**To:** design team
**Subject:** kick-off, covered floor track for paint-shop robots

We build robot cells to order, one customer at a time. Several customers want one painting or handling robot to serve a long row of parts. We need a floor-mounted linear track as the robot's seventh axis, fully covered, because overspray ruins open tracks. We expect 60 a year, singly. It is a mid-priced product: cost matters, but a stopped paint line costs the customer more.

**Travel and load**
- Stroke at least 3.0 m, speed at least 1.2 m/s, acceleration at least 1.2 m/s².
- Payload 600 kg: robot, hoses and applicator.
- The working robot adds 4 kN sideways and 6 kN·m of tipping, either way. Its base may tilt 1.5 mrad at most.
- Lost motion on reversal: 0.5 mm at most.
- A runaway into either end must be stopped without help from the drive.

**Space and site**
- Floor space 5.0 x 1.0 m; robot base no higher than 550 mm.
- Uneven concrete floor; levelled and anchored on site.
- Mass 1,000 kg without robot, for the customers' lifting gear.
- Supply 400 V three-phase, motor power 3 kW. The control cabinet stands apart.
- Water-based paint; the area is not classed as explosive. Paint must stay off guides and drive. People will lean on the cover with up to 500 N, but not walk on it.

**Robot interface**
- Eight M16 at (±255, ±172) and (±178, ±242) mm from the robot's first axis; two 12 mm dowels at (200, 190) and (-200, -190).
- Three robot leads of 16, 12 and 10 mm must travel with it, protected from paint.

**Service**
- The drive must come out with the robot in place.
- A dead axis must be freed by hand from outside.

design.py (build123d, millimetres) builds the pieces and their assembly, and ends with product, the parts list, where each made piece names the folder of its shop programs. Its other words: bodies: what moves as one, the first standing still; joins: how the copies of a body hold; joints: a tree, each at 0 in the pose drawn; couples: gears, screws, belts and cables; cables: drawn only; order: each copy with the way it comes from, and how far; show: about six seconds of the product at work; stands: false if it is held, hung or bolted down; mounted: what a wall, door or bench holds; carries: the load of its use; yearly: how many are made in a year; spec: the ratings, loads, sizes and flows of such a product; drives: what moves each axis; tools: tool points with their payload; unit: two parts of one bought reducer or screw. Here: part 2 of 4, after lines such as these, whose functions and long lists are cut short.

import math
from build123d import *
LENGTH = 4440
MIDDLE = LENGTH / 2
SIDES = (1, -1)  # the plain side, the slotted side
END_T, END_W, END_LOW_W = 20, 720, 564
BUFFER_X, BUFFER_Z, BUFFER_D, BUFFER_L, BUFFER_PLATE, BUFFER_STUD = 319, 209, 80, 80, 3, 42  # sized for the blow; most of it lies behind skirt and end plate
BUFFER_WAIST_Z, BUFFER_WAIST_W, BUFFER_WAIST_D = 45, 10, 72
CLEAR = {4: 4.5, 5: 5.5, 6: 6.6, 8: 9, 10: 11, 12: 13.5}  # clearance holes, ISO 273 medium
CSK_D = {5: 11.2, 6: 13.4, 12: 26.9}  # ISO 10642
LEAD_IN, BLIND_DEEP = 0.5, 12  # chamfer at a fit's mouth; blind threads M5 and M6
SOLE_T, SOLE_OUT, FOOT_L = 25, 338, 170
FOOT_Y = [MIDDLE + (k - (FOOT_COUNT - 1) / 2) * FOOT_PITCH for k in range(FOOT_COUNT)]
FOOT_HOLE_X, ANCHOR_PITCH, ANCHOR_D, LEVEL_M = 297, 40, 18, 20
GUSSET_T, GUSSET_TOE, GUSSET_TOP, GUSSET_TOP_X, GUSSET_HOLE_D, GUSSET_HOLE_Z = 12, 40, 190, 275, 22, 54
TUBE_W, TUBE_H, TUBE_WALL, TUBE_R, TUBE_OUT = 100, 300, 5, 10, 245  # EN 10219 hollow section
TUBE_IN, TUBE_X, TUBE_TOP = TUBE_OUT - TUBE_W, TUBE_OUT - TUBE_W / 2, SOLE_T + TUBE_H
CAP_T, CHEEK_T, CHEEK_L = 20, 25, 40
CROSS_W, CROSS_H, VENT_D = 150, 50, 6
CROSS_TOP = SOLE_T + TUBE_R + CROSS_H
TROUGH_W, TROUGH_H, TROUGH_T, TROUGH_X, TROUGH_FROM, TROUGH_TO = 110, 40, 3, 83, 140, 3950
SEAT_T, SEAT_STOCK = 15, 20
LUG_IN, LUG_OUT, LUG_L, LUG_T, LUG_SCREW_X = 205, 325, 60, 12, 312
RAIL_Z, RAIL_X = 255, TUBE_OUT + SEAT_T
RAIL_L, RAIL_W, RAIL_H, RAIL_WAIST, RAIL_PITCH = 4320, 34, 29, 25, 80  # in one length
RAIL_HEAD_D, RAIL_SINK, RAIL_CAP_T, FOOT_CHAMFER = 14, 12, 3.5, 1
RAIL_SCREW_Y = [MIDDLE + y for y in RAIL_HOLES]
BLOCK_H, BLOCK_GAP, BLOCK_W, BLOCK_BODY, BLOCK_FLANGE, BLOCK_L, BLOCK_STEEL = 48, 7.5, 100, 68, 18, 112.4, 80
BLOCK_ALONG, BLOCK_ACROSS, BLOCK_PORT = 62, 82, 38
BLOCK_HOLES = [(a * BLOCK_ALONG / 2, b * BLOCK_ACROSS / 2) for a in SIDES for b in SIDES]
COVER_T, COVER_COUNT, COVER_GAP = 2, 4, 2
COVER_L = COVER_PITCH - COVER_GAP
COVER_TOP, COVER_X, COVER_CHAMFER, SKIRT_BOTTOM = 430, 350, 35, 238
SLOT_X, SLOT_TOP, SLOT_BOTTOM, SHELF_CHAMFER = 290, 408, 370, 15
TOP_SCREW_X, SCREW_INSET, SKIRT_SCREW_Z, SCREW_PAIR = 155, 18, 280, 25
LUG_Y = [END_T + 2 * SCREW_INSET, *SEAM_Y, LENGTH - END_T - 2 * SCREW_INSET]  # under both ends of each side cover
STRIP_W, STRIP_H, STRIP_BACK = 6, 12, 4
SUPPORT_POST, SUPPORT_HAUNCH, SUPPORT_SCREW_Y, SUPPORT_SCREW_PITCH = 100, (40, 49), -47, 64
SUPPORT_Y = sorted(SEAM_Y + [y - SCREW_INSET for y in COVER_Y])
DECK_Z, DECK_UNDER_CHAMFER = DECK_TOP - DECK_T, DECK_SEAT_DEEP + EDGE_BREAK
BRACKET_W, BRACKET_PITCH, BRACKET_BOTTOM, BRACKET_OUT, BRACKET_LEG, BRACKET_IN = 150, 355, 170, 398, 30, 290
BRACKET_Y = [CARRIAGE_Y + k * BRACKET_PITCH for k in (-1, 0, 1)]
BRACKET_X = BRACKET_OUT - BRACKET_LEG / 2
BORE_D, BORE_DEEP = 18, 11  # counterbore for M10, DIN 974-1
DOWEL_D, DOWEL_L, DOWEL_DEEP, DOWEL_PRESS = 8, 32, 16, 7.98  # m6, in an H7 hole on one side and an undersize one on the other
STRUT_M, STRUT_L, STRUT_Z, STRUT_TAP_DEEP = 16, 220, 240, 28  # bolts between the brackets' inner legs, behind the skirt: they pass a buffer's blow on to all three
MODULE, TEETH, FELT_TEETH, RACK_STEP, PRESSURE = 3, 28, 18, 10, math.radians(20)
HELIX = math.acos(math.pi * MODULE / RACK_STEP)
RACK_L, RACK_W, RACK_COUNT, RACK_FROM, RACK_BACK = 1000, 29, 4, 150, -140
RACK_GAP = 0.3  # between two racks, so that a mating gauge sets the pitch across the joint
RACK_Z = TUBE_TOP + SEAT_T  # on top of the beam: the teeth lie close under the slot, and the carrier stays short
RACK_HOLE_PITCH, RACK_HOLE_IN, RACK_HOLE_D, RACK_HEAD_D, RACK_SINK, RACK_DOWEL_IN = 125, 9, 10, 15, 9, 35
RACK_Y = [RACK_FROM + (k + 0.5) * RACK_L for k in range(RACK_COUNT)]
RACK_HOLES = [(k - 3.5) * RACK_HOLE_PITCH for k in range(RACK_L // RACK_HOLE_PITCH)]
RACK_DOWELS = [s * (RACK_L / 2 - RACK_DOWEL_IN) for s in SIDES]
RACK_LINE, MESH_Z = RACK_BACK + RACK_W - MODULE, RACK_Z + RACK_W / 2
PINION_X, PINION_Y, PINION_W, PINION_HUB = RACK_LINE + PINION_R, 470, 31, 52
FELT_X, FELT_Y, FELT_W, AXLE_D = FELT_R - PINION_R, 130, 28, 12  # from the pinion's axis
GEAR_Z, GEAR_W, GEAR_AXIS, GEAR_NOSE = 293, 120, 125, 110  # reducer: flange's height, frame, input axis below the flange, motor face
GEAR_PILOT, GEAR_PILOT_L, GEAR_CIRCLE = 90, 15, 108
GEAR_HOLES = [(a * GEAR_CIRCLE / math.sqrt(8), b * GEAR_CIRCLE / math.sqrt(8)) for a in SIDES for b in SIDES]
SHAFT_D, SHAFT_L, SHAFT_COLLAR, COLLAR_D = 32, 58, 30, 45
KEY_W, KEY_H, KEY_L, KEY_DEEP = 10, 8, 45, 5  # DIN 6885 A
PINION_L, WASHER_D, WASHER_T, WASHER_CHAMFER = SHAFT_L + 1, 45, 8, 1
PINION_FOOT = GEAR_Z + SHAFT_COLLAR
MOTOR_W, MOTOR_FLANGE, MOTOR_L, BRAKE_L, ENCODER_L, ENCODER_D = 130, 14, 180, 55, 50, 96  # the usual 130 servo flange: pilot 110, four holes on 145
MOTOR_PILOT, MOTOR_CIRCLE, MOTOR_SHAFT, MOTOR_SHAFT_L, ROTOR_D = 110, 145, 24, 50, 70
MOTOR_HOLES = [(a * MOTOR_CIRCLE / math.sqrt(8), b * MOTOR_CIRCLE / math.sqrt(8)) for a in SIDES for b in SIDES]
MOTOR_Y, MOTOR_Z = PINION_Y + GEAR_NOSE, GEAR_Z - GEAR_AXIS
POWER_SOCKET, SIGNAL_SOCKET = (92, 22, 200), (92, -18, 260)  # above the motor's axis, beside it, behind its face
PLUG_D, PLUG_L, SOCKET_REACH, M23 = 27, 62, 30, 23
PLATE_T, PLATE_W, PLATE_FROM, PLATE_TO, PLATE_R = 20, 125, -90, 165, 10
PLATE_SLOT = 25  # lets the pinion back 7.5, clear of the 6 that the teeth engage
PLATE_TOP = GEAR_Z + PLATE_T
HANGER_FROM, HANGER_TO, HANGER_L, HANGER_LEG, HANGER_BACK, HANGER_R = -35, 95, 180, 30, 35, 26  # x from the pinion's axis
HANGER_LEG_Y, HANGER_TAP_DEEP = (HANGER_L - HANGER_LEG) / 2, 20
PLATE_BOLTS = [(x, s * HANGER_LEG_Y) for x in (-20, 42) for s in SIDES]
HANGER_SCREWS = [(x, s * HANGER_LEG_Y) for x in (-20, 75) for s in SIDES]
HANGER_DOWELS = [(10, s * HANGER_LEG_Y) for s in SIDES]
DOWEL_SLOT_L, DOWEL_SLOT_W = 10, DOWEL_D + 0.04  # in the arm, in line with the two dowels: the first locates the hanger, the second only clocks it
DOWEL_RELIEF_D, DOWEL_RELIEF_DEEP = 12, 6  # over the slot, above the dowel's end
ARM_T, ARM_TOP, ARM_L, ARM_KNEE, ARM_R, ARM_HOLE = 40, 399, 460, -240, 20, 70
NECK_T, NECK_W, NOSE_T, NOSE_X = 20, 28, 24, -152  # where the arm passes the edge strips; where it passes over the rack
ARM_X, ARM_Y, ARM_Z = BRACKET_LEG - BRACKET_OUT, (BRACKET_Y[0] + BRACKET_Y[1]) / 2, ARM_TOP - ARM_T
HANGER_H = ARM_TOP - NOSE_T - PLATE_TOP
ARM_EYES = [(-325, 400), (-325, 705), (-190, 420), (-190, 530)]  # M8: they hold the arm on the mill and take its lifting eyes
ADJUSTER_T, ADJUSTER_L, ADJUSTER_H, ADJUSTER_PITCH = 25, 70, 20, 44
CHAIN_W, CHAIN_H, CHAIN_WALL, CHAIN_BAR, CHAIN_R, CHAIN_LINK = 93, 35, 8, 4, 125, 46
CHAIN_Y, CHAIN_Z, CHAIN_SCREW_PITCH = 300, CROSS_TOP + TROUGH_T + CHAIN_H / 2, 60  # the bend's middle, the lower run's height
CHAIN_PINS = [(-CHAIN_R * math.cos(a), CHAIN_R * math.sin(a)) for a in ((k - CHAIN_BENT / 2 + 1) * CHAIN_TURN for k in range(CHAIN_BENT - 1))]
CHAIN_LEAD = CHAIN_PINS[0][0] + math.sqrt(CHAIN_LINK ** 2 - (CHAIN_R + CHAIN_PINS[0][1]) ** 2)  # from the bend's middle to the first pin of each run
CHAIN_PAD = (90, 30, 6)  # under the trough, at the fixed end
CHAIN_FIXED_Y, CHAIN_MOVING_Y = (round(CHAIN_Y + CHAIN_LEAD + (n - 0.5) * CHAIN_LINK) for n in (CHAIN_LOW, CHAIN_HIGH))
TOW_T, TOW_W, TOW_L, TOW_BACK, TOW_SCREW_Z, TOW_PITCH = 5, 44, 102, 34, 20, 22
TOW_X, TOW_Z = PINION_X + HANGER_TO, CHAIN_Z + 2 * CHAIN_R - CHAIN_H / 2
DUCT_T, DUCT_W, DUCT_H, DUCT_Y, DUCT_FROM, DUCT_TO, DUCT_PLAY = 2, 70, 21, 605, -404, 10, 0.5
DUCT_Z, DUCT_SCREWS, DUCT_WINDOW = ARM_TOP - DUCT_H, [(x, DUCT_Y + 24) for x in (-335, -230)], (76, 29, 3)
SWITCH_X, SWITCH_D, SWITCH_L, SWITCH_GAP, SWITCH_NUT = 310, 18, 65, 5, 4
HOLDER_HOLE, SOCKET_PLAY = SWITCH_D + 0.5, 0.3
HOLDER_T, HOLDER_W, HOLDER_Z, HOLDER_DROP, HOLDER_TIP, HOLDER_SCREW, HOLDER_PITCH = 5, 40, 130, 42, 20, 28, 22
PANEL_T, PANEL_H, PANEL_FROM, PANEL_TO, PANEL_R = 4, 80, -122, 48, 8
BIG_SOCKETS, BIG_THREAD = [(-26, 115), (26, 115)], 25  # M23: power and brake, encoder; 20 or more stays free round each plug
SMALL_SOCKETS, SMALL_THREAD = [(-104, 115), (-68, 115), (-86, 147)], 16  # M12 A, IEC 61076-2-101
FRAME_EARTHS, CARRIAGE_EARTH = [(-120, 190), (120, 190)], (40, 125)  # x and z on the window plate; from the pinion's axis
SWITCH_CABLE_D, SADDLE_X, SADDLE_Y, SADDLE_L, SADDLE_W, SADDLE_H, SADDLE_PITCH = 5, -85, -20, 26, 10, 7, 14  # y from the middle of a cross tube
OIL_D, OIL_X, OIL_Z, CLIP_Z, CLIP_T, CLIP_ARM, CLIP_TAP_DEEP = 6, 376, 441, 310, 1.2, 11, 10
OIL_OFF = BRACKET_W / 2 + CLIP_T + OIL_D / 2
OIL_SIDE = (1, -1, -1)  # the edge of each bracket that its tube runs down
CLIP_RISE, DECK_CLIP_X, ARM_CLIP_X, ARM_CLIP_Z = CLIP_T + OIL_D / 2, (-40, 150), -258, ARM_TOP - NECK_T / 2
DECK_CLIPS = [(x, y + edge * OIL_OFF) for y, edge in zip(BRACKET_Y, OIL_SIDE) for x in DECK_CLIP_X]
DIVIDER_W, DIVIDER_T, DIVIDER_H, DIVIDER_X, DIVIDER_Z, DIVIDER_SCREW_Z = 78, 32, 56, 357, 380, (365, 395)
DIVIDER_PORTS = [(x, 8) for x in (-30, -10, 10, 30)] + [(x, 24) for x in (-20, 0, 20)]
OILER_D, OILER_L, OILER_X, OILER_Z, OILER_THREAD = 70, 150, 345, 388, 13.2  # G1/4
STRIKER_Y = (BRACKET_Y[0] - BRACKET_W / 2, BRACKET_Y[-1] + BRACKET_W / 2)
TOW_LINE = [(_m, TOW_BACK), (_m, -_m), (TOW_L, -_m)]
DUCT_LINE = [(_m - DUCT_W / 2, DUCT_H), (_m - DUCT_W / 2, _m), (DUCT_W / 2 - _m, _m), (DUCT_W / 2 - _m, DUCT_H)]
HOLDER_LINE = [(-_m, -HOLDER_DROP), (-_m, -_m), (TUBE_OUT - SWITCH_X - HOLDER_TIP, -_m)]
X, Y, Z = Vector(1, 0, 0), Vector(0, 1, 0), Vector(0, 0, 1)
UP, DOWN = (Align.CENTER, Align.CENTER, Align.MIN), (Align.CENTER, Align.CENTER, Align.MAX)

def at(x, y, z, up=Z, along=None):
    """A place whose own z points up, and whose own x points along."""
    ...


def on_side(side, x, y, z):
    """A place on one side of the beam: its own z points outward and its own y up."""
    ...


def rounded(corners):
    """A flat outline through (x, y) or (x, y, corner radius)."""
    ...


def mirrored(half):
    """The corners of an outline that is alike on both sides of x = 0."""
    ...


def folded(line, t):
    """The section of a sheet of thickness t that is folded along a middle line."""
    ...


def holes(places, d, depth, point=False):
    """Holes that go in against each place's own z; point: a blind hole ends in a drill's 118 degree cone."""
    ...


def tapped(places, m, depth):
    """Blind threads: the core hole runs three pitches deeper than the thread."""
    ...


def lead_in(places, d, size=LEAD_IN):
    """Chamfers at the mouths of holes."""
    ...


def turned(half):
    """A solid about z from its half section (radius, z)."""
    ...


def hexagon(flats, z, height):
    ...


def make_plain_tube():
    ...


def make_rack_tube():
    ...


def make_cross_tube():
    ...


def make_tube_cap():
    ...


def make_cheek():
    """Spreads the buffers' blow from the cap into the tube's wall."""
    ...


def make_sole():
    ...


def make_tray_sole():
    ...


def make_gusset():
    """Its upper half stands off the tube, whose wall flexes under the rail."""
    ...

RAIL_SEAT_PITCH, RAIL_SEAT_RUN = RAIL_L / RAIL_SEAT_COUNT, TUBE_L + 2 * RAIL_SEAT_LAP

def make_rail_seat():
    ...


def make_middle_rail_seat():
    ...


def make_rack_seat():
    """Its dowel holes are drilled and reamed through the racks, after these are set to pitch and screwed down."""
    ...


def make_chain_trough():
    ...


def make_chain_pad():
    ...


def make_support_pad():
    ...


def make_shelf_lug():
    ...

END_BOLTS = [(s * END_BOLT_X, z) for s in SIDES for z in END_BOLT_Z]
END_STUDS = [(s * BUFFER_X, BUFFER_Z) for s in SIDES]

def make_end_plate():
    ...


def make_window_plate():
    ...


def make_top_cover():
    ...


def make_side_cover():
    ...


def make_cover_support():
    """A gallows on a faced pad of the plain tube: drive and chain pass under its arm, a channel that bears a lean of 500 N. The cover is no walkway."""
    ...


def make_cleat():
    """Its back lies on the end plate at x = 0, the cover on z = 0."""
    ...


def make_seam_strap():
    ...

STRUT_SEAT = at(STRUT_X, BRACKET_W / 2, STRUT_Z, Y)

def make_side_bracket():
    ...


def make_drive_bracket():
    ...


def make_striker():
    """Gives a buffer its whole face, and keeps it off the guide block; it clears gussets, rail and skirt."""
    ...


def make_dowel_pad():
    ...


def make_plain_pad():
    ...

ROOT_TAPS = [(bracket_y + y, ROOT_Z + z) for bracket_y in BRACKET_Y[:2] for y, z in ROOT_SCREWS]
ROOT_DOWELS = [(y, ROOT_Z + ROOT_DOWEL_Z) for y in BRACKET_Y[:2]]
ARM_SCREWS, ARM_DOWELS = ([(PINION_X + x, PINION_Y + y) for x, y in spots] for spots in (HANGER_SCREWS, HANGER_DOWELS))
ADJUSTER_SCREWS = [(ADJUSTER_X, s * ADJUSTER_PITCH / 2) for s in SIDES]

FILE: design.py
TOW_SCREWS = [(CHAIN_MOVING_Y + s * TOW_PITCH / 2, TOW_Z + TOW_SCREW_Z) for s in SIDES]
PLATE_CLIP = (FELT_X + CLIP_ARM, PLATE_TO, PLATE_T / 2)


def arm_outline(root_x):
    """Wide at the two brackets, as wide as the hanger at the nose, with a hole for the pinion's hub."""
    root, nose = ([(x, y + s * length / 2) for s in (-1, 1)] for x, y, length in ((root_x, ARM_Y, ARM_L), (PINION_X + HANGER_TO, PINION_Y, HANGER_L)))
    near, far = ([(ARM_KNEE, root[k][1], ARM_R), (PINION_X + HANGER_FROM, nose[k][1], ARM_R), (*nose[k], 3)] for k in (0, 1))
    with BuildSketch(mode=Mode.PRIVATE) as outline:
        add(rounded([root[0], *near, *far[::-1], root[1]]))
        with Locations((PINION_X, PINION_Y)):
            Circle(ARM_HOLE / 2, mode=Mode.SUBTRACT)
    return outline.sketch.face()


def make_carrier_arm():
    """One plate from the brackets through the slot to the drive; it is thinned only at the edge strips and over the rack. Its underside lies on z = 0."""
    with BuildPart() as arm:
        with BuildSketch():
            add(arm_outline(ARM_X))
        extrude(amount=ARM_T)
        with Locations((-SLOT_X, ARM_Y)):
            Box(NECK_W, ARM_L, ARM_T - NECK_T, align=UP, mode=Mode.SUBTRACT)
        with Locations((NOSE_X, ARM_Y)):
            Box(TOW_X - NOSE_X, ARM_L, ARM_T - NOSE_T, align=(Align.MIN, Align.CENTER, Align.MIN), mode=Mode.SUBTRACT)
        with Locations((ARM_X, DUCT_Y, ARM_T)):
            Box(TOW_X - ARM_X, DUCT_W + 2 * DUCT_PLAY, DUCT_H, align=(Align.MIN, Align.CENTER, Align.MAX), mode=Mode.SUBTRACT)
        with Locations(*[(x, y, ARM_T) for x, y in ARM_SCREWS]):
            CounterBoreHole(CLEAR[10] / 2, BORE_D / 2, BORE_DEEP)
        with Locations(ARM_DOWELS[0]):
            Hole(DOWEL_D / 2)
        with BuildSketch():
            with Locations(ARM_DOWELS[1]):
                SlotOverall(DOWEL_SLOT_L, DOWEL_SLOT_W, rotation=90)
        extrude(amount=ARM_T, mode=Mode.SUBTRACT)
        with Locations((*ARM_DOWELS[1], ARM_T)):
            Hole(DOWEL_RELIEF_D / 2, DOWEL_RELIEF_DEEP)
        with Locations(*ARM_EYES):
            Hole(8 / 2)
        add(tapped([at(ARM_X, y, z - ARM_Z, -X) for y, z in ROOT_TAPS], 10, HANGER_TAP_DEEP), mode=Mode.SUBTRACT)
        dowels = [at(ARM_X, y, z - ARM_Z, -X) for y, z in ROOT_DOWELS]
        add(holes(dowels, DOWEL_PRESS, DOWEL_DEEP + 2, point=True), mode=Mode.SUBTRACT)
        add(lead_in(dowels, DOWEL_PRESS), mode=Mode.SUBTRACT)
        add(tapped([at(x, y, ARM_T - DUCT_H) for x, y in DUCT_SCREWS], 5, CLIP_TAP_DEEP), mode=Mode.SUBTRACT)
        add(tapped([at(ARM_CLIP_X, ARM_Y + ARM_L / 2, ARM_CLIP_Z - CLIP_ARM - ARM_Z, Y)], 4, CLIP_TAP_DEEP), mode=Mode.SUBTRACT)
    return arm.part


def make_carrier_hanger():
    """A C round the pinion, open toward the rack, between the arm and the drive plate. Its origin lies on the pinion's axis."""
    out, inside, back = HANGER_L / 2, HANGER_L / 2 - HANGER_LEG, HANGER_TO - HANGER_BACK
    with BuildPart() as hanger:
        with BuildSketch():
            add(rounded([(HANGER_FROM, -out), (HANGER_TO, -out), (HANGER_TO, out), (HANGER_FROM, out), (HANGER_FROM, inside), (back, inside, HANGER_R), (back, -inside, HANGER_R), (HANGER_FROM, -inside)]))
        extrude(amount=HANGER_H)
        add(tapped([at(x, y, HANGER_H) for x, y in HANGER_SCREWS] + [at(x, y, 0, -Z) for x, y in PLATE_BOLTS], 10, HANGER_TAP_DEEP), mode=Mode.SUBTRACT)
        add(tapped([at(x, y, 0, -Z) for x, y in ADJUSTER_SCREWS], 8, HANGER_TAP_DEEP), mode=Mode.SUBTRACT)
        add(tapped([at(HANGER_TO, y - PINION_Y, z - PLATE_TOP, X) for y, z in TOW_SCREWS], 6, BLIND_DEEP), mode=Mode.SUBTRACT)
        dowels = [at(x, y, HANGER_H) for x, y in HANGER_DOWELS]
        add(holes(dowels, DOWEL_PRESS, DOWEL_DEEP + 2, point=True), mode=Mode.SUBTRACT)
        add(lead_in(dowels, DOWEL_PRESS), mode=Mode.SUBTRACT)
    return hanger.part


def make_drive_plate():
    """The reducer hangs on its underside, z = 0."""
    with BuildPart() as plate:
        with BuildSketch():
            with Locations((0, (PLATE_FROM + PLATE_TO) / 2)):
                RectangleRounded(PLATE_W, PLATE_TO - PLATE_FROM, PLATE_R)
            with Locations(*PLATE_BOLTS):
                SlotOverall(PLATE_SLOT, CLEAR[10], mode=Mode.SUBTRACT)
        extrude(amount=PLATE_T)
        Hole(GEAR_PILOT / 2)  # H7, for the reducer's pilot
        add(lead_in([at(0, 0, 0, -Z)], GEAR_PILOT, 2 * LEAD_IN), mode=Mode.SUBTRACT)
        with Locations(*GEAR_HOLES):
            Hole(CLEAR[8] / 2)
        with Locations((FELT_X, FELT_Y)):
            Hole(10 / 2)
        with Locations(CARRIAGE_EARTH):
            Hole(6 / 2)
        add(tapped([at(*PLATE_CLIP, Y)], 4, CLIP_TAP_DEEP), mode=Mode.SUBTRACT)
    return plate.part


def make_adjusting_block():
    with BuildPart() as block:
        Box(ADJUSTER_T, ADJUSTER_L, ADJUSTER_H, align=UP)
        with Locations(*[(0, y) for _, y in ADJUSTER_SCREWS]):
            Hole(CLEAR[8] / 2)
        add(holes([at(ADJUSTER_T / 2, 0, ADJUSTER_H / 2, X)], 8, ADJUSTER_T), mode=Mode.SUBTRACT)
    return block.part


def make_pinion_washer():
    with BuildPart() as washer:
        Cylinder(WASHER_D / 2, WASHER_T, align=UP)
        chamfer(washer.edges().filter_by(GeomType.CIRCLE).sort_by(Axis.Z)[-1], WASHER_CHAMFER)
        with Locations((0, 0, WASHER_T)):
            CounterSinkHole(CLEAR[12] / 2, CSK_D[12] / 2, counter_sink_angle=90)
    return washer.part


def make_tow_bracket():
    """Its back lies on the hanger at x = 0, the chain's moving end on z = 0."""
    with BuildPart() as tow:
        with BuildSketch(Plane.XZ):
            add(folded(TOW_LINE, TOW_T))
        extrude(amount=TOW_W / 2, both=True)
        add(holes([at(TOW_T, s * TOW_PITCH / 2, TOW_SCREW_Z, X) for s in SIDES], CLEAR[6], TOW_T), mode=Mode.SUBTRACT)
        add(holes([at(TROUGH_X - TOW_X + s * CHAIN_SCREW_PITCH / 2, 0, 0) for s in SIDES], 5, TOW_T), mode=Mode.SUBTRACT)
    return tow.part


def make_cable_duct():
    """Lies in the arm's groove and takes the robot's leads from the chain's moving end through the slot to the hose ledge."""
    with BuildPart() as duct:
        with BuildSketch(Plane.YZ.offset(DUCT_FROM)):
            add(folded(DUCT_LINE, DUCT_T))
        extrude(amount=DUCT_TO - DUCT_FROM)
        add(holes([at(x, y - DUCT_Y, DUCT_T) for x, y in DUCT_SCREWS], CLEAR[5], DUCT_T), mode=Mode.SUBTRACT)
    return duct.part


def make_switch_holder():
    with BuildPart() as holder:
        with BuildSketch(Plane.XZ):
            add(folded(HOLDER_LINE, HOLDER_T))
        extrude(amount=HOLDER_W / 2, both=True)
        add(holes([at(0, s * HOLDER_PITCH / 2, -HOLDER_SCREW, X) for s in SIDES], CLEAR[5], HOLDER_T), mode=Mode.SUBTRACT)
        add(holes([at(TUBE_OUT - SWITCH_X, 0, 0)], HOLDER_HOLE, HOLDER_T), mode=Mode.SUBTRACT)
    return holder.part


def make_socket_panel():
    """Stands on the last cross tube, behind the open window."""
    with BuildPart() as panel:
        with BuildSketch():
            add(rounded([(PANEL_FROM, CROSS_TOP), (PANEL_TO, CROSS_TOP), (PANEL_TO, CROSS_TOP + PANEL_H, PANEL_R), (PANEL_FROM, CROSS_TOP + PANEL_H, PANEL_R)]))
        extrude(amount=PANEL_T)
        for spots, barrel in ((BIG_SOCKETS, BIG_THREAD), (SMALL_SOCKETS, SMALL_THREAD)):
            with Locations(*spots):
                Hole((barrel + SOCKET_PLAY) / 2)
    return panel.part


# ================================================================ bought: guides, rack and pinion
def rail_section(play):
    w, n, h = RAIL_W / 2 + play, RAIL_WAIST / 2 + play, RAIL_H
    return rounded(mirrored([(w - FOOT_CHAMFER, -play), (w, FOOT_CHAMFER), (w, 0.45 * h), (n, 0.58 * h), (n, 0.68 * h), (w, 0.8 * h), (w, 0.95 * h + play), (w - 0.05 * h, h + play)]))


def make_rail():
    with BuildPart() as rail:
        with BuildSketch(Plane.YZ):
            add(rail_section(0))
        extrude(amount=RAIL_L / 2, both=True)
        with Locations((0, 0, RAIL_H)):
            with GridLocations(RAIL_PITCH, 0, RAIL_L // RAIL_PITCH, 1):
                CounterBoreHole(CLEAR[8] / 2, RAIL_HEAD_D / 2, RAIL_SINK)
    return rail.part


def make_rail_cap():
    # Sold 0.25 over its hole and drawn as it sits once it is driven in
    with BuildPart() as cap:
        Cylinder(RAIL_HEAD_D / 2 + 0.02, RAIL_CAP_T, align=DOWN)
        chamfer(cap.faces().sort_by(Axis.Z)[0].edges(), LEAD_IN)
    return cap.part


def make_guide_block():
    with BuildPart() as block:
        with Locations((0, 0, BLOCK_H)):
            Box(BLOCK_STEEL, BLOCK_BODY, BLOCK_H - BLOCK_GAP, align=DOWN)
            Box(BLOCK_STEEL, BLOCK_W, BLOCK_FLANGE, align=DOWN)
        chamfer(block.edges().filter_by(Axis.X).group_by(Axis.Z)[-1], 1)
        with Locations((0, 0, BLOCK_GAP)):  # return caps and end seals
            Box(BLOCK_L, BLOCK_BODY - 2, BLOCK_H - BLOCK_GAP - 2, align=UP)
        with BuildSketch(Plane.YZ):
            add(rail_section(0.05))
        extrude(amount=BLOCK_L, both=True, mode=Mode.SUBTRACT)
        add(holes([at(x, y, BLOCK_H) for x, y in BLOCK_HOLES], 10, BLOCK_FLANGE), mode=Mode.SUBTRACT)
        add(holes([at(s * BLOCK_L / 2, 0, BLOCK_PORT, s * X) for s in SIDES], 6, 8), mode=Mode.SUBTRACT)
    return block.part


def make_rack():
    """Right-hand helical rack; its back lies on y = 0 and its ends are cut a little short of the middle of a gap. It comes with pilot holes, which are reamed with the seat."""
    flank, line = math.tan(PRESSURE) / math.cos(HELIX), RACK_W - MODULE
    tip, root = RACK_STEP / 4 - MODULE * flank, RACK_STEP / 4 + 1.25 * MODULE * flank
    slant, bottom = RACK_W * math.tan(HELIX), line - 1.25 * MODULE
    teeth = [((k + 0.5) * RACK_STEP + dx, y) for k in range(RACK_L // RACK_STEP) for dx, y in ((-root, bottom), (-tip, RACK_W), (tip, RACK_W), (root, bottom))]
    first, last = RACK_GAP / 2, RACK_L - RACK_GAP / 2
    with BuildPart() as rack:
        with BuildSketch():
            with Locations(((slant - RACK_L) / 2, 0)):
                add(rounded([(first, 0), (first, bottom), *teeth, (last, bottom), (last, 0)]))
        extrude(amount=math.hypot(slant, RACK_W), dir=(-slant, 0, RACK_W))
        chamfer(rack.faces().sort_by(Axis.Y)[0].edges().filter_by(Axis.X), FOOT_CHAMFER)
        with Locations(*[(x, RACK_HOLE_IN, RACK_W) for x in RACK_HOLES]):
            CounterBoreHole(RACK_HOLE_D / 2, RACK_HEAD_D / 2, RACK_SINK)
        dowels = [at(x, RACK_HOLE_IN, RACK_W) for x in RACK_DOWELS]
        add(holes(dowels, DOWEL_PRESS, RACK_W), mode=Mode.SUBTRACT)
        add(lead_in(dowels, DOWEL_PRESS), mode=Mode.SUBTRACT)
    return rack.part


def helical_wheel(teeth, width, backlash):
    """Left-hand teeth about z, with a tooth toward -x at half the width, which lies on z = 0."""
    radius, angle = teeth * RACK_STEP / (2 * math.pi), math.atan(math.tan(PRESSURE) / math.cos(HELIX))
    base, tip, root = radius * math.cos(angle), radius + MODULE, radius - 1.25 * MODULE
    twist = width * math.tan(HELIX) / radius

    def flank(r, tooth, side):
        roll = math.acos(min(base / r, 1))
        half = (RACK_STEP / 2 - backlash) / (2 * radius) + math.tan(angle) - angle - math.tan(roll) + roll
        turn = math.pi + twist / 2 + 2 * math.pi * tooth / teeth + side * half
        return r * math.cos(turn), r * math.sin(turn)

    radii = [root + (tip - root) * k / 5 for k in range(6)]
    with BuildSketch(mode=Mode.PRIVATE) as section:
        with BuildLine():
            for k in range(teeth):
                Spline(*[flank(r, k, -1) for r in radii])
                Line(flank(tip, k, -1), flank(tip, k, 1))
                Spline(*[flank(r, k, 1) for r in reversed(radii)])
                Line(flank(root, k, 1), flank(root, k + 1, -1))
        make_face()
    return Solid.extrude_linear_with_rotation(section.sketch.face().translate((0, 0, -width / 2)), (0, 0, 0), (0, 0, width), -math.degrees(twist))


def make_pinion():
    """The end of its hub that stands on the shaft's collar lies toward +z."""
    top = MESH_Z - PINION_FOOT
    with BuildPart() as pinion:
        add(helical_wheel(TEETH, PINION_W, 0.1))
        with Locations((0, 0, top)):
            Cylinder(PINION_HUB / 2, PINION_L, align=DOWN)
            Hole(SHAFT_D / 2)
            Box(SHAFT_D / 2 + KEY_H - KEY_DEEP + 0.3, KEY_W, PINION_L, align=(Align.MIN, Align.CENTER, Align.MAX), mode=Mode.SUBTRACT)
        add(lead_in([at(0, 0, top)], SHAFT_D, 2 * LEAD_IN), mode=Mode.SUBTRACT)
    return pinion.part


def make_felt_wheel():
    with BuildPart() as wheel:
        add(helical_wheel(FELT_TEETH, FELT_W, 0.2))
        Hole(AXLE_D / 2 + 0.04)
    return wheel.part


def make_felt_axle():
    """Hollow: the grease tube is pushed in at its threaded end, and a cross hole feeds the felt. Its shoulder lies on z = 0."""
    top = PLATE_TOP - MESH_Z + FELT_W / 2 + 0.2
    low = top - FELT_W - 0.4
    with BuildPart() as axle:
        add(turned([(0, low - 3), (AXLE_D - 2, low - 3), (AXLE_D - 2, low), (AXLE_D / 2, low), (AXLE_D / 2, top), (8, top), (8, 0), (5, 0), (5, PLATE_T),
                    (4, PLATE_T), (4, PLATE_T + 10), (OIL_D / 2 + 0.1, PLATE_T + 10), (OIL_D / 2 + 0.1, PLATE_T - 2), (2, PLATE_T - 2), (2, top - FELT_W / 2), (0, top - FELT_W / 2)]))
        add(hexagon(17, -12, 12))
        Cylinder(2, 12, align=DOWN, mode=Mode.SUBTRACT)
        add(holes([at(AXLE_D / 2, 0, top - FELT_W / 2 + 2, X)], 3, AXLE_D), mode=Mode.SUBTRACT)
    return axle.part


# ================================================================ bought: reducer and servo motor
SUN_R, PLANET_R, PLANET_W, PLANET_PIN, STAGE_Z = 5.4, 21.6, 22, 14, 40  # pitch circles: 12, 48 and 108 teeth of module 0.9
RING_R, PLANET_ORBIT = SUN_R + 2 * PLANET_R, SUN_R + PLANET_R
PLANETS = [Rot(0, 0, 120 * k) * Pos(PLANET_ORBIT, 0, STAGE_Z) for k in range(3)]
MITRE_R, MITRE_W, SUN_SHAFT, HUB_D, HUB_GAP = 28, 10, 20, 56, 12
HUB_SCREW = at(7, -20, -HUB_GAP - 9, X)  # from the motor's face; its key comes in sideways, from the chain's side

def make_reducer():
    """Planetary stage at the flange, which lies on z = 0; bevel stage behind it, motor adapter toward +y."""
    face = at(0, GEAR_NOSE, GEAR_AXIS, Y, -X)
    with BuildPart() as case:
        with Locations((0, 0, GEAR_AXIS)):
            Box(GEAR_W, GEAR_W, GEAR_W)
        chamfer(case.edges(), 6)
        Cylinder(GEAR_W / 2 - 2, GEAR_AXIS, align=UP)
        with BuildSketch():
            RectangleRounded(GEAR_W, GEAR_W, 8)
        extrude(amount=24)
        with Locations(face):
            Cylinder(GEAR_W / 2 - 7, GEAR_NOSE, align=DOWN)
        with BuildSketch(face):
            RectangleRounded(MOTOR_W, MOTOR_W, 10)
        extrude(amount=-22)
        add(turned([(0, 0), (GEAR_PILOT / 2 - 0.01, 0), (GEAR_PILOT / 2 - 0.01, 1 - GEAR_PILOT_L), (GEAR_PILOT / 2 - 1, -GEAR_PILOT_L), (0, -GEAR_PILOT_L)]))
        add(turned([(0, -GEAR_PILOT_L), (COLLAR_D / 2 + 0.04, -GEAR_PILOT_L), (COLLAR_D / 2 + 0.04, STAGE_Z - 10.1), (RING_R + 0.1, STAGE_Z - 10.1),
                    (RING_R + 0.1, STAGE_Z + PLANET_W + 0.2), (SUN_SHAFT / 2 + 0.04, STAGE_Z + PLANET_W + 0.2), (SUN_SHAFT / 2 + 0.04, GEAR_AXIS - MITRE_R - 4.1),
                    (MITRE_R + 6, GEAR_AXIS - MITRE_R - 4.1), (MITRE_R + 6, GEAR_AXIS + MITRE_R + 6), (0, GEAR_AXIS + MITRE_R + 6)]), mode=Mode.SUBTRACT)
        add(holes([face], MOTOR_PILOT, 7), mode=Mode.SUBTRACT)
        add(holes([face], HUB_D + 0.1, GEAR_NOSE), mode=Mode.SUBTRACT)
        add(holes([face * HUB_SCREW * Pos(0, 0, GEAR_W)], 12, GEAR_W), mode=Mode.SUBTRACT)  # for the key that tightens the hub
        add(holes([at(x, y, 0, -Z) for x, y in GEAR_HOLES], 8, 18), mode=Mode.SUBTRACT)
        add(holes([face * Pos(x, y) for x, y in MOTOR_HOLES], 8, 18), mode=Mode.SUBTRACT)
    return case.part


def make_reducer_output():
    """Planet carrier and output shaft."""
    end = -SHAFT_COLLAR - SHAFT_L
    with BuildPart() as shaft:
        add(turned([(0, end), (SHAFT_D / 2 - 1, end), (SHAFT_D / 2, end + 1), (SHAFT_D / 2, -SHAFT_COLLAR), (COLLAR_D / 2, -SHAFT_COLLAR), (COLLAR_D / 2, STAGE_Z - 10),
                    (COLLAR_D, STAGE_Z - 10), (COLLAR_D, STAGE_Z), (0, STAGE_Z)]))
        with Locations(*PLANETS):
            Cylinder(PLANET_PIN / 2, PLANET_W, align=UP)
        with BuildSketch(Plane.YZ.offset(SHAFT_D / 2 - KEY_DEEP)):
            with Locations((0, end + SHAFT_L / 2)):
                SlotOverall(KEY_L, KEY_W, rotation=90)
        extrude(amount=KEY_H, mode=Mode.SUBTRACT)
        add(holes([at(0, 0, end, -Z)], 12, 28), mode=Mode.SUBTRACT)  # DIN 332 DS M12
    return shaft.part


def make_reducer_planet():
    with BuildPart() as planet:
        add(turned([(PLANET_PIN / 2 + 0.03, 0.1), (PLANET_R - 0.1, 0.1), (PLANET_R - 0.1, PLANET_W), (PLANET_PIN / 2 + 0.03, PLANET_W)]))
    return planet.part


def make_reducer_sun():
    """Sun wheel and mitre wheel on one shaft."""
    back, neck = GEAR_AXIS - MITRE_R, STAGE_Z + PLANET_W + 1
    with BuildPart() as sun:
        add(turned([(0, STAGE_Z + 1), (SUN_R, STAGE_Z + 1), (SUN_R, neck), (SUN_SHAFT / 2, neck), (SUN_SHAFT / 2, back - 4), (MITRE_R - 0.3, back - 4), (MITRE_R - 0.3, back),
                    (MITRE_R - MITRE_W - 0.3, back + MITRE_W), (0, back + MITRE_W)]))
    return sun.part


def make_reducer_input():
    """Mitre wheel and slit clamping hub for the motor's shaft; the motor's face lies at z = 0."""
    back = MITRE_R - GEAR_NOSE
    with BuildPart() as hub:
        add(turned([(0, back - MITRE_W), (MITRE_R - MITRE_W, back - MITRE_W), (HUB_D / 2, back), (HUB_D / 2, -HUB_GAP), (MOTOR_SHAFT / 2 + LEAD_IN, -HUB_GAP),
                    (MOTOR_SHAFT / 2, -HUB_GAP - LEAD_IN), (MOTOR_SHAFT / 2, -MOTOR_SHAFT_L - 3), (0, -MOTOR_SHAFT_L - 3)]))
        with Locations((0, 0, -HUB_GAP)):
            Box(1.5, HUB_D, 30, align=(Align.CENTER, Align.MAX, Align.MAX), mode=Mode.SUBTRACT)
        add(holes([HUB_SCREW * Pos(0, 0, HUB_D)], 10.5, HUB_D), mode=Mode.SUBTRACT)
        add(holes([HUB_SCREW], CLEAR[6], 7), mode=Mode.SUBTRACT)
        add(holes([HUB_SCREW], 6, HUB_D), mode=Mode.SUBTRACT)
    return hub.part


def make_key():
    with BuildPart() as key:
        with BuildSketch():
            SlotOverall(KEY_L, KEY_W)
        extrude(amount=KEY_H)
    return key.part


def motor_section():
    """Square, with the corners cut back for the flange's screws."""
    a, b = MOTOR_W / 2, MOTOR_W / 2 - 24
    return rounded(mirrored([(b, -a, 3), (b, -b, 8), (a, -b, 3), (a, b, 3), (b, b, 8), (b, a, 3)]))


def angle_socket(spot):
    """An angled M23 socket on the motor; its mouth looks toward the flange."""
    out, aside, back = spot
    with BuildPart(mode=Mode.PRIVATE) as socket:
        with Locations((ENCODER_D / 2 - 12, aside, back)):
            Box(out - ENCODER_D / 2 + 25, 26, 26, align=(Align.MIN, Align.CENTER, Align.CENTER))
        with Locations((out, aside, back)):
            Cylinder(M23 / 2, SOCKET_REACH, align=DOWN)
    return socket.part


def make_servo_motor():
    """Flange and stator; its face lies on z = 0 and its shaft points to -z."""
    with BuildPart() as case:
        with BuildSketch():
            RectangleRounded(MOTOR_W, MOTOR_W, 10)
        extrude(amount=MOTOR_FLANGE)
        with BuildSketch():
            add(motor_section())
        extrude(amount=MOTOR_L)
        add(turned([(0, 0), (MOTOR_PILOT / 2 - 0.01, 0), (MOTOR_PILOT / 2 - 0.01, -5), (MOTOR_PILOT / 2 - 1, -6), (0, -6)]))
        Hole(MOTOR_SHAFT / 2 + 0.04)
        add(holes([at(0, 0, MOTOR_L - 20)], ROTOR_D + 1, MOTOR_L - 50), mode=Mode.SUBTRACT)
        add(holes([at(x, y, MOTOR_FLANGE) for x, y in MOTOR_HOLES], CLEAR[8], MOTOR_FLANGE), mode=Mode.SUBTRACT)
    return case.part


def make_servo_rotor():
    r, tail = MOTOR_SHAFT / 2, MOTOR_L + BRAKE_L + 15
    with BuildPart() as rotor:
        add(turned([(0, -MOTOR_SHAFT_L), (r - 1, -MOTOR_SHAFT_L), (r, 1 - MOTOR_SHAFT_L), (r, 30.1), (ROTOR_D / 2, 30.1), (ROTOR_D / 2, MOTOR_L - 20.1),
                    (r, MOTOR_L - 20.1), (r, MOTOR_L + BRAKE_L - 5), (5, MOTOR_L + BRAKE_L - 5), (5, tail), (0, tail)]))
    return rotor.part


def make_servo_brake():
    with BuildPart() as brake:
        with BuildSketch(Plane.XY.offset(MOTOR_L)):
            add(motor_section())
        extrude(amount=BRAKE_L)
        chamfer(brake.faces().sort_by(Axis.Z)[-1].edges(), 2)
        add(angle_socket(POWER_SOCKET))
        Hole(MOTOR_SHAFT / 2 + 0.5)
    return brake.part


def make_servo_encoder():
    with BuildPart() as encoder:
        add(turned([(5.5, MOTOR_L + BRAKE_L), (ENCODER_D / 2, MOTOR_L + BRAKE_L), (ENCODER_D / 2, MOTOR_L + BRAKE_L + ENCODER_L, 6), (0, MOTOR_L + BRAKE_L + ENCODER_L),
                    (0, MOTOR_L + BRAKE_L + 17), (5.5, MOTOR_L + BRAKE_L + 17)]))
        add(angle_socket(SIGNAL_SOCKET))
    return encoder.part


def plug(thread, d, length, grip):
    """A keyed cable plug with a coupling nut; the socket's mouth lies at z = 0."""
    with BuildPart() as body:
        add(turned([(thread / 2, -grip), (d / 2, -grip), (d / 2, grip), (d / 2 - 1.5, grip), (d / 2 - 1.5, length - 2 * grip), (d / 2 - 4, length), (0, length), (0, 0), (thread / 2, 0)]))
    return body.part


def make_power_plug():
    return plug(M23, PLUG_D, PLUG_L, 10)


def make_encoder_plug():
    return plug(M23, PLUG_D, PLUG_L, 10)


# ================================================================ bought: chain, switches, sockets, lubrication, buffers
def make_chain_end():
    """The energy chain's end link, screwed down through its floor, and the link after it, toward -y."""
    with BuildPart() as end:
        with BuildSketch(Plane.YZ) as cheeks:
            with Locations((-CHAIN_LINK / 2, 0)):
                RectangleRounded(2 * CHAIN_LINK, CHAIN_H, 6)
                with Locations((0, CHAIN_H / 2), (0, -CHAIN_H / 2)):
                    Rectangle(8, 8, rotation=45, mode=Mode.SUBTRACT)
        extrude(amount=CHAIN_W / 2, both=True)
        extrude(cheeks.sketch, amount=CHAIN_W / 2 - CHAIN_WALL, both=True, mode=Mode.SUBTRACT)
        with BuildSketch(Plane.YZ):
            with Locations(*[(-CHAIN_LINK, s * (CHAIN_H - CHAIN_BAR) / 2) for s in SIDES]):
                Rectangle(16, CHAIN_BAR)
            with Locations((0, (CHAIN_BAR - CHAIN_H) / 2)):
                Rectangle(CHAIN_LINK - 14, CHAIN_BAR)
        extrude(amount=CHAIN_W / 2 - CHAIN_WALL, both=True)
        with Locations((0, CHAIN_LINK / 2, -CHAIN_H / 2)):  # the comb that the cables are tied to
            with GridLocations(12, 0, 5, 1):
                Box(7, 16, CHAIN_BAR, align=UP)
        add(holes([at(s * CHAIN_SCREW_PITCH / 2, 0, CHAIN_BAR - CHAIN_H / 2) for s in SIDES], CLEAR[5], CHAIN_BAR), mode=Mode.SUBTRACT)
    return end.part


def make_chain_bend():
    """The links in the energy chain's bend, about the bend's middle: outer and inner side plates in turn, each pair with two cross bars."""
    pins = [Vector(CHAIN_LEAD, -CHAIN_R), *map(Vector, CHAIN_PINS), Vector(CHAIN_LEAD, CHAIN_R)]
    links = [Location((a + b) / 2, math.degrees(math.atan2((b - a).Y, (b - a).X))) for a, b in zip(pins, pins[1:])]
    with BuildPart() as bend:
        for layer in (0, 1):
            with BuildSketch(*[Plane.YZ.offset(s * (CHAIN_W / 2 - (layer + 0.5) * CHAIN_WALL / 2)) for s in SIDES]):
                with Locations(*links[layer::2]):
                    SlotCenterToCenter(CHAIN_LINK, CHAIN_H - layer)
            extrude(amount=CHAIN_WALL / 4, both=True)
            with BuildSketch(Plane.YZ):
                with Locations(*links[layer::2]):
                    with GridLocations(0, CHAIN_H - CHAIN_BAR, 1, 2):
                        Rectangle(16, CHAIN_BAR)
            extrude(amount=CHAIN_W / 2 - (layer + 0.5) * CHAIN_WALL / 2, both=True)
    return bend.part


def make_buffer():
    r, half = BUFFER_D / 2, BUFFER_WAIST_W / 2
    with BuildPart() as buffer:
        add(turned([(0, BUFFER_PLATE), (r, BUFFER_PLATE), (r, BUFFER_WAIST_Z - half, 3), (BUFFER_WAIST_D / 2, BUFFER_WAIST_Z, 2), (r, BUFFER_WAIST_Z + half, 3), (r, BUFFER_L, 8), (0, BUFFER_L)]))
    return buffer.part


def make_buffer_stud():
    """The steel plate and stud that the buffer is bonded to."""
    with BuildPart() as stud:
        add(turned([*shank(12, BUFFER_STUD), (12 / 2, 0), (BUFFER_D / 2, 0), (BUFFER_D / 2, BUFFER_PLATE), (0, BUFFER_PLATE)]))
    return stud.part


def make_edge_strip():
    """Pushed over a sheet's edge, which lies at z = 0."""
    with BuildPart() as strip:
        with BuildSketch(Plane.XZ):
            with Locations((0, STRIP_H / 2 - STRIP_BACK)):
                RectangleRounded(STRIP_W, STRIP_H, 1.5)
            Rectangle(COVER_T - 0.08, STRIP_H, align=(Align.CENTER, Align.MIN), mode=Mode.SUBTRACT)
        extrude(amount=COVER_L / 2, both=True)
    return strip.part


def make_proximity_switch():
    """Its sensing face lies on z = 0; an M12 connector below."""
    with BuildPart() as switch:
        add(turned([(0, 0), (SWITCH_D / 2, 0, 1), (SWITCH_D / 2, 12 - SWITCH_L), (6, 12 - SWITCH_L), (6, -SWITCH_L), (0, -SWITCH_L)]))
    return switch.part


def thin_nut(thread, flats, height):
    with BuildPart() as nut:
        add(hexagon(flats, 0, height))
        Hole(thread / 2)
    return nut.part


def make_switch_nut():
    return thin_nut(SWITCH_D, 24, SWITCH_NUT)


SWITCH_PLUG_L = 32


def make_switch_plug():
    return plug(12, 15, SWITCH_PLUG_L, 7)


SOCKET_BARREL, SOCKET_MATE, BIG_TAIL, SMALL_TAIL = 9, 12, 56, 30


def panel_socket(barrel, mate, pins, tail):
    """A closed bulkhead coupling, fitted from behind: its flange lies on z = 0 and the plug screws on from +z. The cable is clamped by its sheath at the backshell's end."""
    front, r, flange = SOCKET_BARREL + SOCKET_MATE, barrel / 2, barrel / 2 + 2.5
    with BuildPart() as socket:
        add(turned([(0, -tail), (r - 3, -tail), (r - 3, -0.7 * tail), (r, -0.7 * tail), (r, -3), (flange, -3), (flange, 0), (r, 0), (r, SOCKET_BARREL), (mate / 2, SOCKET_BARREL),
                    (mate / 2, front), (mate / 2 - 1.5, front), (mate / 2 - 1.5, SOCKET_BARREL + 1), (0, SOCKET_BARREL + 1)]))
        add(hexagon(barrel - 1, -0.92 * tail, 0.18 * tail))  # the cable clamp's nut
        with Locations((0, 0, SOCKET_BARREL + 1)):
            with PolarLocations(mate / 4.6, pins):
                Cylinder(mate / 24, 8, align=UP)
            with Locations((0, mate / 2 - 1.5)):  # key
                Box(1.2, 1.4, SOCKET_MATE - 2, align=UP)
    return socket.part


def make_power_socket():
    return panel_socket(BIG_THREAD, M23, 6, BIG_TAIL)


def make_encoder_socket():
    return panel_socket(BIG_THREAD, M23, 9, BIG_TAIL)


def make_switch_socket():
    return panel_socket(SMALL_THREAD, 12, 4, SMALL_TAIL)


def make_large_socket_nut():
    return thin_nut(BIG_THREAD, 29, 3)


def make_small_socket_nut():
    return thin_nut(SMALL_THREAD, 19, 3)


def make_cable_saddle():
    """Holds the two long switch cables down on a cross tube."""
    with BuildPart() as saddle:
        with BuildSketch(Plane.XZ):
            add(rounded(mirrored([(SADDLE_L / 2, 0), (SADDLE_L / 2, SADDLE_H, 4)])))
            with GridLocations(SADDLE_PITCH, 0, 2, 1):
                SlotOverall(2 * SWITCH_CABLE_D, SWITCH_CABLE_D, rotation=90, mode=Mode.SUBTRACT)
        extrude(amount=SADDLE_W / 2, both=True)
        Hole(CLEAR[4] / 2)
    return saddle.part


TERMINAL_L, TERMINAL_T, TERMINAL_BARREL = 26, 1, 5.6


def make_earth_terminal():
    with BuildPart() as terminal:
        with BuildSketch():
            Circle(6)
            Rectangle(TERMINAL_L / 2 + 1, 4.5, align=(Align.MIN, Align.CENTER))
            Circle(3.2, mode=Mode.SUBTRACT)
        extrude(amount=TERMINAL_T)
        add(holes([at(TERMINAL_L, 0, TERMINAL_BARREL / 2 + 0.2, X)], TERMINAL_BARREL, TERMINAL_L / 2))
    return terminal.part


def make_distributor():
    """Progressive distributor: its back lies on y = 0, the lubricator screws into its front, seven push-in outlets on top."""
    with BuildPart() as block:
        Box(DIVIDER_W, DIVIDER_T, DIVIDER_H, align=(Align.CENTER, Align.MIN, Align.CENTER))
        chamfer(block.edges().filter_by(Axis.Y), 2)
        outlets = [at(x, y, DIVIDER_H / 2 + 6) for x, y in DIVIDER_PORTS]
        add(holes(outlets, 11, 6))
        add(holes(outlets, OIL_D + 0.2, 12), mode=Mode.SUBTRACT)
        screws = [at(DIVIDER_X - BRACKET_X, DIVIDER_T, z - DIVIDER_Z, Y) for z in DIVIDER_SCREW_Z]
        add(holes(screws, CLEAR[5], DIVIDER_T), mode=Mode.SUBTRACT)
        add(holes(screws, 10, 6), mode=Mode.SUBTRACT)
        add(holes([at(DIVIDER_X - OILER_X, DIVIDER_T, OILER_Z - DIVIDER_Z, Y)], OILER_THREAD, 14), mode=Mode.SUBTRACT)
    return block.part


def make_lubricator():
    r = OILER_D / 2
    with BuildPart() as oiler:
        add(turned([(0, -10), (OILER_THREAD / 2, -10), (OILER_THREAD / 2, 0), (11, 0), (11, 10), (r - 4, 28), (r - 4, 0.55 * OILER_L), (r, 0.55 * OILER_L), (r, OILER_L, 6), (0, OILER_L)]))
    return oiler.part


ELBOW_REACH, ELBOW_L = OIL_OFF - BLOCK_L / 2, 16


def make_block_elbow():
    """Screws into a guide block's end; the tube comes from +x."""
    with BuildPart() as elbow:
        Cylinder(3, 5, align=DOWN)
        add(hexagon(10, 0, 6))
        Cylinder(4.5, ELBOW_REACH + 5.5, align=UP)
        add(holes([at(ELBOW_L, 0, ELBOW_REACH, X)], 10, ELBOW_L))
        add(holes([at(ELBOW_L, 0, ELBOW_REACH, X)], OIL_D + 0.2, 10), mode=Mode.SUBTRACT)
    return elbow.part


def make_tube_clip():
    """Nylon P-clip: the tube runs along y, the screw is at +x."""
    r = OIL_D / 2 + CLIP_T
    with BuildPart() as clip:
        with BuildSketch(Plane.XZ):
            with Locations((0, r)):
                Circle(r)
            Rectangle(CLIP_ARM + 5, 2 * CLIP_T, align=Align.MIN)
            with Locations((0, r)):
                Circle(OIL_D / 2, mode=Mode.SUBTRACT)
        extrude(amount=5, both=True)
        with Locations((CLIP_ARM, 0)):
            Hole(CLEAR[4] / 2)
    return clip.part


# ================================================================ standard fasteners
HEX_KEY = {4: 3, 5: 4, 6: 5, 8: 6, 10: 8, 12: 10}
CAP_HEAD = {4: 7, 5: 8.5, 6: 10, 8: 13, 10: 16, 12: 18}  # ISO 4762
BUTTON_HEAD = {5: (9.5, 2.75, 3), 6: (10.5, 3.3, 4)}  # ISO 7380: across, high, key
HEX_HEAD = {8: (13, 5.3, 6.8), 10: (16, 6.4, 8.4), 12: (18, 7.5, 10.8), 16: (24, 10, 14.8)}  # ISO 4017 and ISO 4032: flats, head, nut
WAVE_T = 0.5  # DIN 137 M6, pressed flat
SPRING_D, SPRING_B, SPRING_T = 21.1, 4, 2.5  # DIN 127 B M12, pressed flat
WASHER = {6: (6.4, 12, 1.6), 10: (10.5, 20, 2), 12: (13, 24, 2.5)}  # ISO 7089


def shank(m, length):
    return [(0, -length), (m / 2 - 0.6, -length), (m / 2, 0.6 - length)]


def make_cap_screw(m, length):
    with BuildPart() as screw:
        add(turned([*shank(m, length), (m / 2, 0), (CAP_HEAD[m] / 2, 0), (CAP_HEAD[m] / 2, 0.9 * m), (CAP_HEAD[m] / 2 - 0.1 * m, m), (0, m)]))
        add(hexagon(HEX_KEY[m], 0.45 * m, m), mode=Mode.SUBTRACT)
    return screw.part


def make_button_screw(m, length):
    across, high, key = BUTTON_HEAD[m]
    with BuildPart() as screw:
        add(turned([*shank(m, length), (m / 2, 0), (across / 2, 0), (across / 2, 0.2 * high), (0.38 * across, 0.7 * high), (0.25 * across, high), (0, high)]))
        add(hexagon(key, 0.4 * high, high), mode=Mode.SUBTRACT)
    return screw.part


def make_countersunk_screw(m, length, key):
    with BuildPart() as screw:
        add(turned([*shank(m, length), (m / 2, (m - CSK_D[m]) / 2), (CSK_D[m] / 2, 0), (0, 0)]))
        add(hexagon(key, -0.4 * m, m), mode=Mode.SUBTRACT)
    return screw.part


def make_hex_bolt(m, length):
    with BuildPart() as bolt:
        add(turned([*shank(m, length), (m / 2, 0), (0, 0)]))
        add(hexagon(HEX_HEAD[m][0], 0, HEX_HEAD[m][1]))
    return bolt.part


def make_nut(m):
    return thin_nut(m, HEX_HEAD[m][0], HEX_HEAD[m][2])


def make_washer(m):
    bore, outside, thick = WASHER[m]
    with BuildPart() as washer:
        Cylinder(outside / 2, thick, align=UP)
        Hole(bore / 2)
    return washer.part


def make_wave_washer():
    bore, outside, _ = WASHER[6]
    with BuildPart() as washer:
        Cylinder(outside / 2, WAVE_T, align=UP)
        Hole(bore / 2)
    return washer.part


def make_spring_washer():
    with BuildPart() as washer:
        Cylinder(SPRING_D / 2, SPRING_T, align=UP)
        Hole(SPRING_D / 2 - SPRING_B)
        with Locations(Location((SPRING_D / 2, 0, SPRING_T / 2), (30, 0, 0))):  # the slanting split
            Box(SPRING_D / 2, 0.6, 4 * SPRING_T, mode=Mode.SUBTRACT)
    return washer.part


def make_dowel():
    with BuildPart() as dowel:
        Cylinder(DOWEL_D / 2, DOWEL_L, align=UP)
        chamfer(dowel.edges().filter_by(GeomType.CIRCLE), 0.8)
    return dowel.part


# ================================================================ places
ENDS = (Location(), Location((0, LENGTH, 0), (0, 0, 180)))  # the near end, and the same turned to the far end
HALVES = (Location(), Location((0, 0, 0), (0, 0, 180)))  # the plain side, and the same turned to the slotted side
FEET = [Pos(0, y) * half for half in HALVES for y in FOOT_Y]
BRACKETS = [Pos(0, y) * half for half in HALVES for y in BRACKET_Y]
STRUTS = [place * STRUT_SEAT for place in BRACKETS[:2] + BRACKETS[4:]]  # one in each gap between two brackets
OIL_EDGES = [(s, y, edge) for s in SIDES for y, edge in zip(BRACKET_Y, OIL_SIDE)]
CLEATS = [place for s in SIDES for place in (at(s * TOP_SCREW_X, END_T, COVER_TOP - COVER_T, Z, Y), at(s * (COVER_X - COVER_T), END_T, SKIRT_SCREW_Z, s * X, Y))]
CLIPS = [at(s * OIL_X, y + edge * BRACKET_W / 2, CLIP_Z, edge * Y, s * X) for s, y, edge in OIL_EDGES]
DRIVE = Pos(PINION_X, PINION_Y, GEAR_Z)
GEAR_CASE, SHAFT_UP = DRIVE * Rot(0, 180, 0), Rot(180, 0, 0)  # the reducer hangs under its plate
HUB, MOTOR = (at(PINION_X, MOTOR_Y, MOTOR_Z, Y, along) for along in (X, Z))
CLIPS += [*[at(x, y, DECK_Z, -Z, Y) for x, y in DECK_CLIPS], at(ARM_CLIP_X, ARM_Y + ARM_L / 2, ARM_CLIP_Z, Y, -Z), DRIVE * at(*PLATE_CLIP, Y) * Pos(-CLIP_ARM, 0)]
STRIKERS = [at(s * BUFFER_X, y, 0, way * Y, -way * X) for y, way in zip(STRIKER_Y, (-1, 1)) for s in SIDES]
EARTHS = [*[at(x, LENGTH - END_T, z, -Y, -Z) for x, z in FRAME_EARTHS], DRIVE * at(*CARRIAGE_EARTH, PLATE_T)]  # the site's lead, and both ends of the wire to the carriage
EARTH_SEATS = [EARTHS[0], *[place * Pos(0, 0, TERMINAL_T) for place in EARTHS[1:]]]
SWITCH_FACE = BRACKET_BOTTOM - SWITCH_GAP
DIVIDER_Y = BRACKET_Y[1] + BRACKET_W / 2
PUSH_L = 50


def motor_plug(spot):
    out, aside, back = spot
    return at(PINION_X + aside, MOTOR_Y + back - SOCKET_REACH, MOTOR_Z + out, -Y)


if __name__ == "__main__":
    cross_tube, tube_cap, cheek, plain_sole, tray_sole, gusset = make_cross_tube(), make_tube_cap(), make_cheek(), make_sole(), make_tray_sole(), make_gusset()
    rail_seat, rack_seat, lug, rail, rail_cap, block, rack = make_rail_seat(), make_rack_seat(), make_shelf_lug(), make_rail(), make_rail_cap(), make_guide_block(), make_rack()
    top_cover, side_cover, support, cleat, strap, strip = make_top_cover(), make_side_cover(), make_cover_support(), make_cleat(), make_seam_strap(), make_edge_strip()
    side_bracket, drive_bracket, dowel_pad, plain_pad, buffer = make_side_bracket(), make_drive_bracket(), make_dowel_pad(), make_plain_pad(), make_buffer()
    striker, holder, switch, switch_nut, switch_plug = make_striker(), make_switch_holder(), make_proximity_switch(), make_switch_nut(), make_switch_plug()
    switch_socket, large_nut, small_nut, elbow, clip = make_switch_socket(), make_large_socket_nut(), make_small_socket_nut(), make_block_elbow(), make_tube_clip()
    planet, chain_end, stud, saddle, support_pad = make_reducer_planet(), make_chain_end(), make_buffer_stud(), make_cable_saddle(), make_support_pad()
    terminal, wave_washer, spring_washer, sunk6x20 = make_earth_terminal(), make_wave_washer(), make_spring_washer(), make_countersunk_screw(6, 20, 4)
    m4x10, m4x12, m5x10, m5x12, m5x35, m6x10, m6x16 = (make_cap_screw(*size) for size in ((4, 10), (4, 12), (5, 10), (5, 12), (5, 35), (6, 10), (6, 16)))
    m8x12, m8x16, m8x30, m8x35, m10x30, m10x35 = (make_cap_screw(*size) for size in ((8, 12), (8, 16), (8, 30), (8, 35), (10, 30), (10, 35)))
    m12x45, button5x8, button5x10, button6x12 = make_cap_screw(12, 45), make_button_screw(5, 8), make_button_screw(5, 10), make_button_screw(6, 12)
    sunk5x16, hex10x35, nut12, washer10, washer12, dowel = make_countersunk_screw(5, 16, 3), make_hex_bolt(10, 35), make_nut(12), make_washer(10), make_washer(12), make_dowel()
    strut_bolt, strut_nut, middle_seat = make_hex_bolt(STRUT_M, STRUT_L), make_nut(STRUT_M), make_middle_rail_seat()

    assembly = Compound(children=[
        Location((TUBE_X, MIDDLE, SOLE_T + TUBE_H / 2)) * make_plain_tube(),  # Plain tube-1
        Location((-TUBE_X, MIDDLE, SOLE_T + TUBE_H / 2)) * make_rack_tube(),  # Rack tube-1
        *[Location((0, y, CROSS_TOP - CROSS_H / 2)) * cross_tube for y in FOOT_Y],  # Cross tube
        *[end * at(0, END_T + CAP_T * (s > 0), 0, -s * Y, s * X) * tube_cap for end in ENDS for s in SIDES],  # Tube cap
        *[end * on_side(s, TUBE_OUT, END_T + CAP_T + CHEEK_L / 2, SOLE_T + TUBE_R) * cheek for end in ENDS for s in SIDES],  # Cheek
        *[foot * Pos(FOOT_HOLE_X, 0) * plain_sole for foot in FEET[:-2]],  # Sole
        *[foot * Pos(FOOT_HOLE_X, 0) * tray_sole for foot in FEET[-2:]],  # Tray sole
        *[foot * at(0, y, 0, -Y) * gusset for foot in FEET for y in (GUSSET_T - FOOT_L / 2, FOOT_L / 2)],  # Gusset
        *[end * on_side(s, TUBE_OUT, MIDDLE - RAIL_SEAT_PITCH, RAIL_Z - RAIL_W / 2) * rail_seat for end in ENDS for s in SIDES],  # Rail seat
        *[on_side(s, TUBE_OUT, MIDDLE, RAIL_Z - RAIL_W / 2) * middle_seat for s in SIDES],  # Middle rail seat
        *[at(RACK_BACK, y, TUBE_TOP, Z, -Y) * rack_seat for y in RACK_Y],  # Rack seat
        at(TROUGH_X, TROUGH_FROM, CROSS_TOP, Z, Y) * make_chain_trough(),  # Chain trough-1
        *[Location((-LUG_SCREW_X, y, TUBE_TOP)) * lug for y in LUG_Y],  # Shelf lug
        *[Location((TUBE_X, y + SUPPORT_SCREW_Y, TUBE_TOP)) * support_pad for y in SUPPORT_Y],  # Support pad
        Location((TROUGH_X, CHAIN_FIXED_Y, CROSS_TOP - CHAIN_PAD[2])) * make_chain_pad(),  # Chain pad-1
        *[on_side(s, RAIL_X, MIDDLE, RAIL_Z) * rail for s in SIDES],  # Rail
        *[on_side(s, RAIL_X + RAIL_H - RAIL_SINK, y, RAIL_Z) * m8x30 for s in SIDES for y in RAIL_SCREW_Y],  # Rail screw
        *[on_side(s, RAIL_X + RAIL_H, y, RAIL_Z) * rail_cap for s in SIDES for y in RAIL_SCREW_Y],  # Rail cap
        *[at(RACK_BACK, y, RACK_Z, Z, -Y) * rack for y in RACK_Y],  # Rack
        *[at(RACK_BACK + RACK_HOLE_IN, y + dy, RACK_Z + RACK_W - RACK_SINK) * m8x35 for y in RACK_Y for dy in RACK_HOLES],  # Rack screw
        *[at(RACK_BACK + RACK_HOLE_IN, y + dy, RACK_Z - SEAT_T) * dowel for y in RACK_Y for dy in RACK_DOWELS],  # Rack dowel
        at(0, END_T, 0, -Y) * make_end_plate(),  # End plate-1
        ENDS[1] * at(0, END_T, 0, -Y) * make_window_plate(),  # Window plate-1
        *[end * at(x, 0, z, -Y) * washer12 for end in ENDS for x, z in END_BOLTS],  # End washer
        *[end * at(x, -WASHER[12][2], z, -Y) * spring_washer for end in ENDS for x, z in END_BOLTS],  # End spring washer
        *[end * at(x, -WASHER[12][2] - SPRING_T, z, -Y) * m12x45 for end in ENDS for x, z in END_BOLTS],  # End screw
        *[end * at(x, END_T, z, Y) * buffer for end in ENDS for x, z in END_STUDS],  # Buffer
        *[end * at(x, END_T, z, Y) * stud for end in ENDS for x, z in END_STUDS],  # Buffer stud
        *[end * at(x, 0, z, -Y) * washer12 for end in ENDS for x, z in END_STUDS],  # Buffer washer
        *[end * at(x, -WASHER[12][2], z, -Y) * nut12 for end in ENDS for x, z in END_STUDS],  # Buffer nut
        *[end * place * cleat for end in ENDS for place in CLEATS],  # Cleat
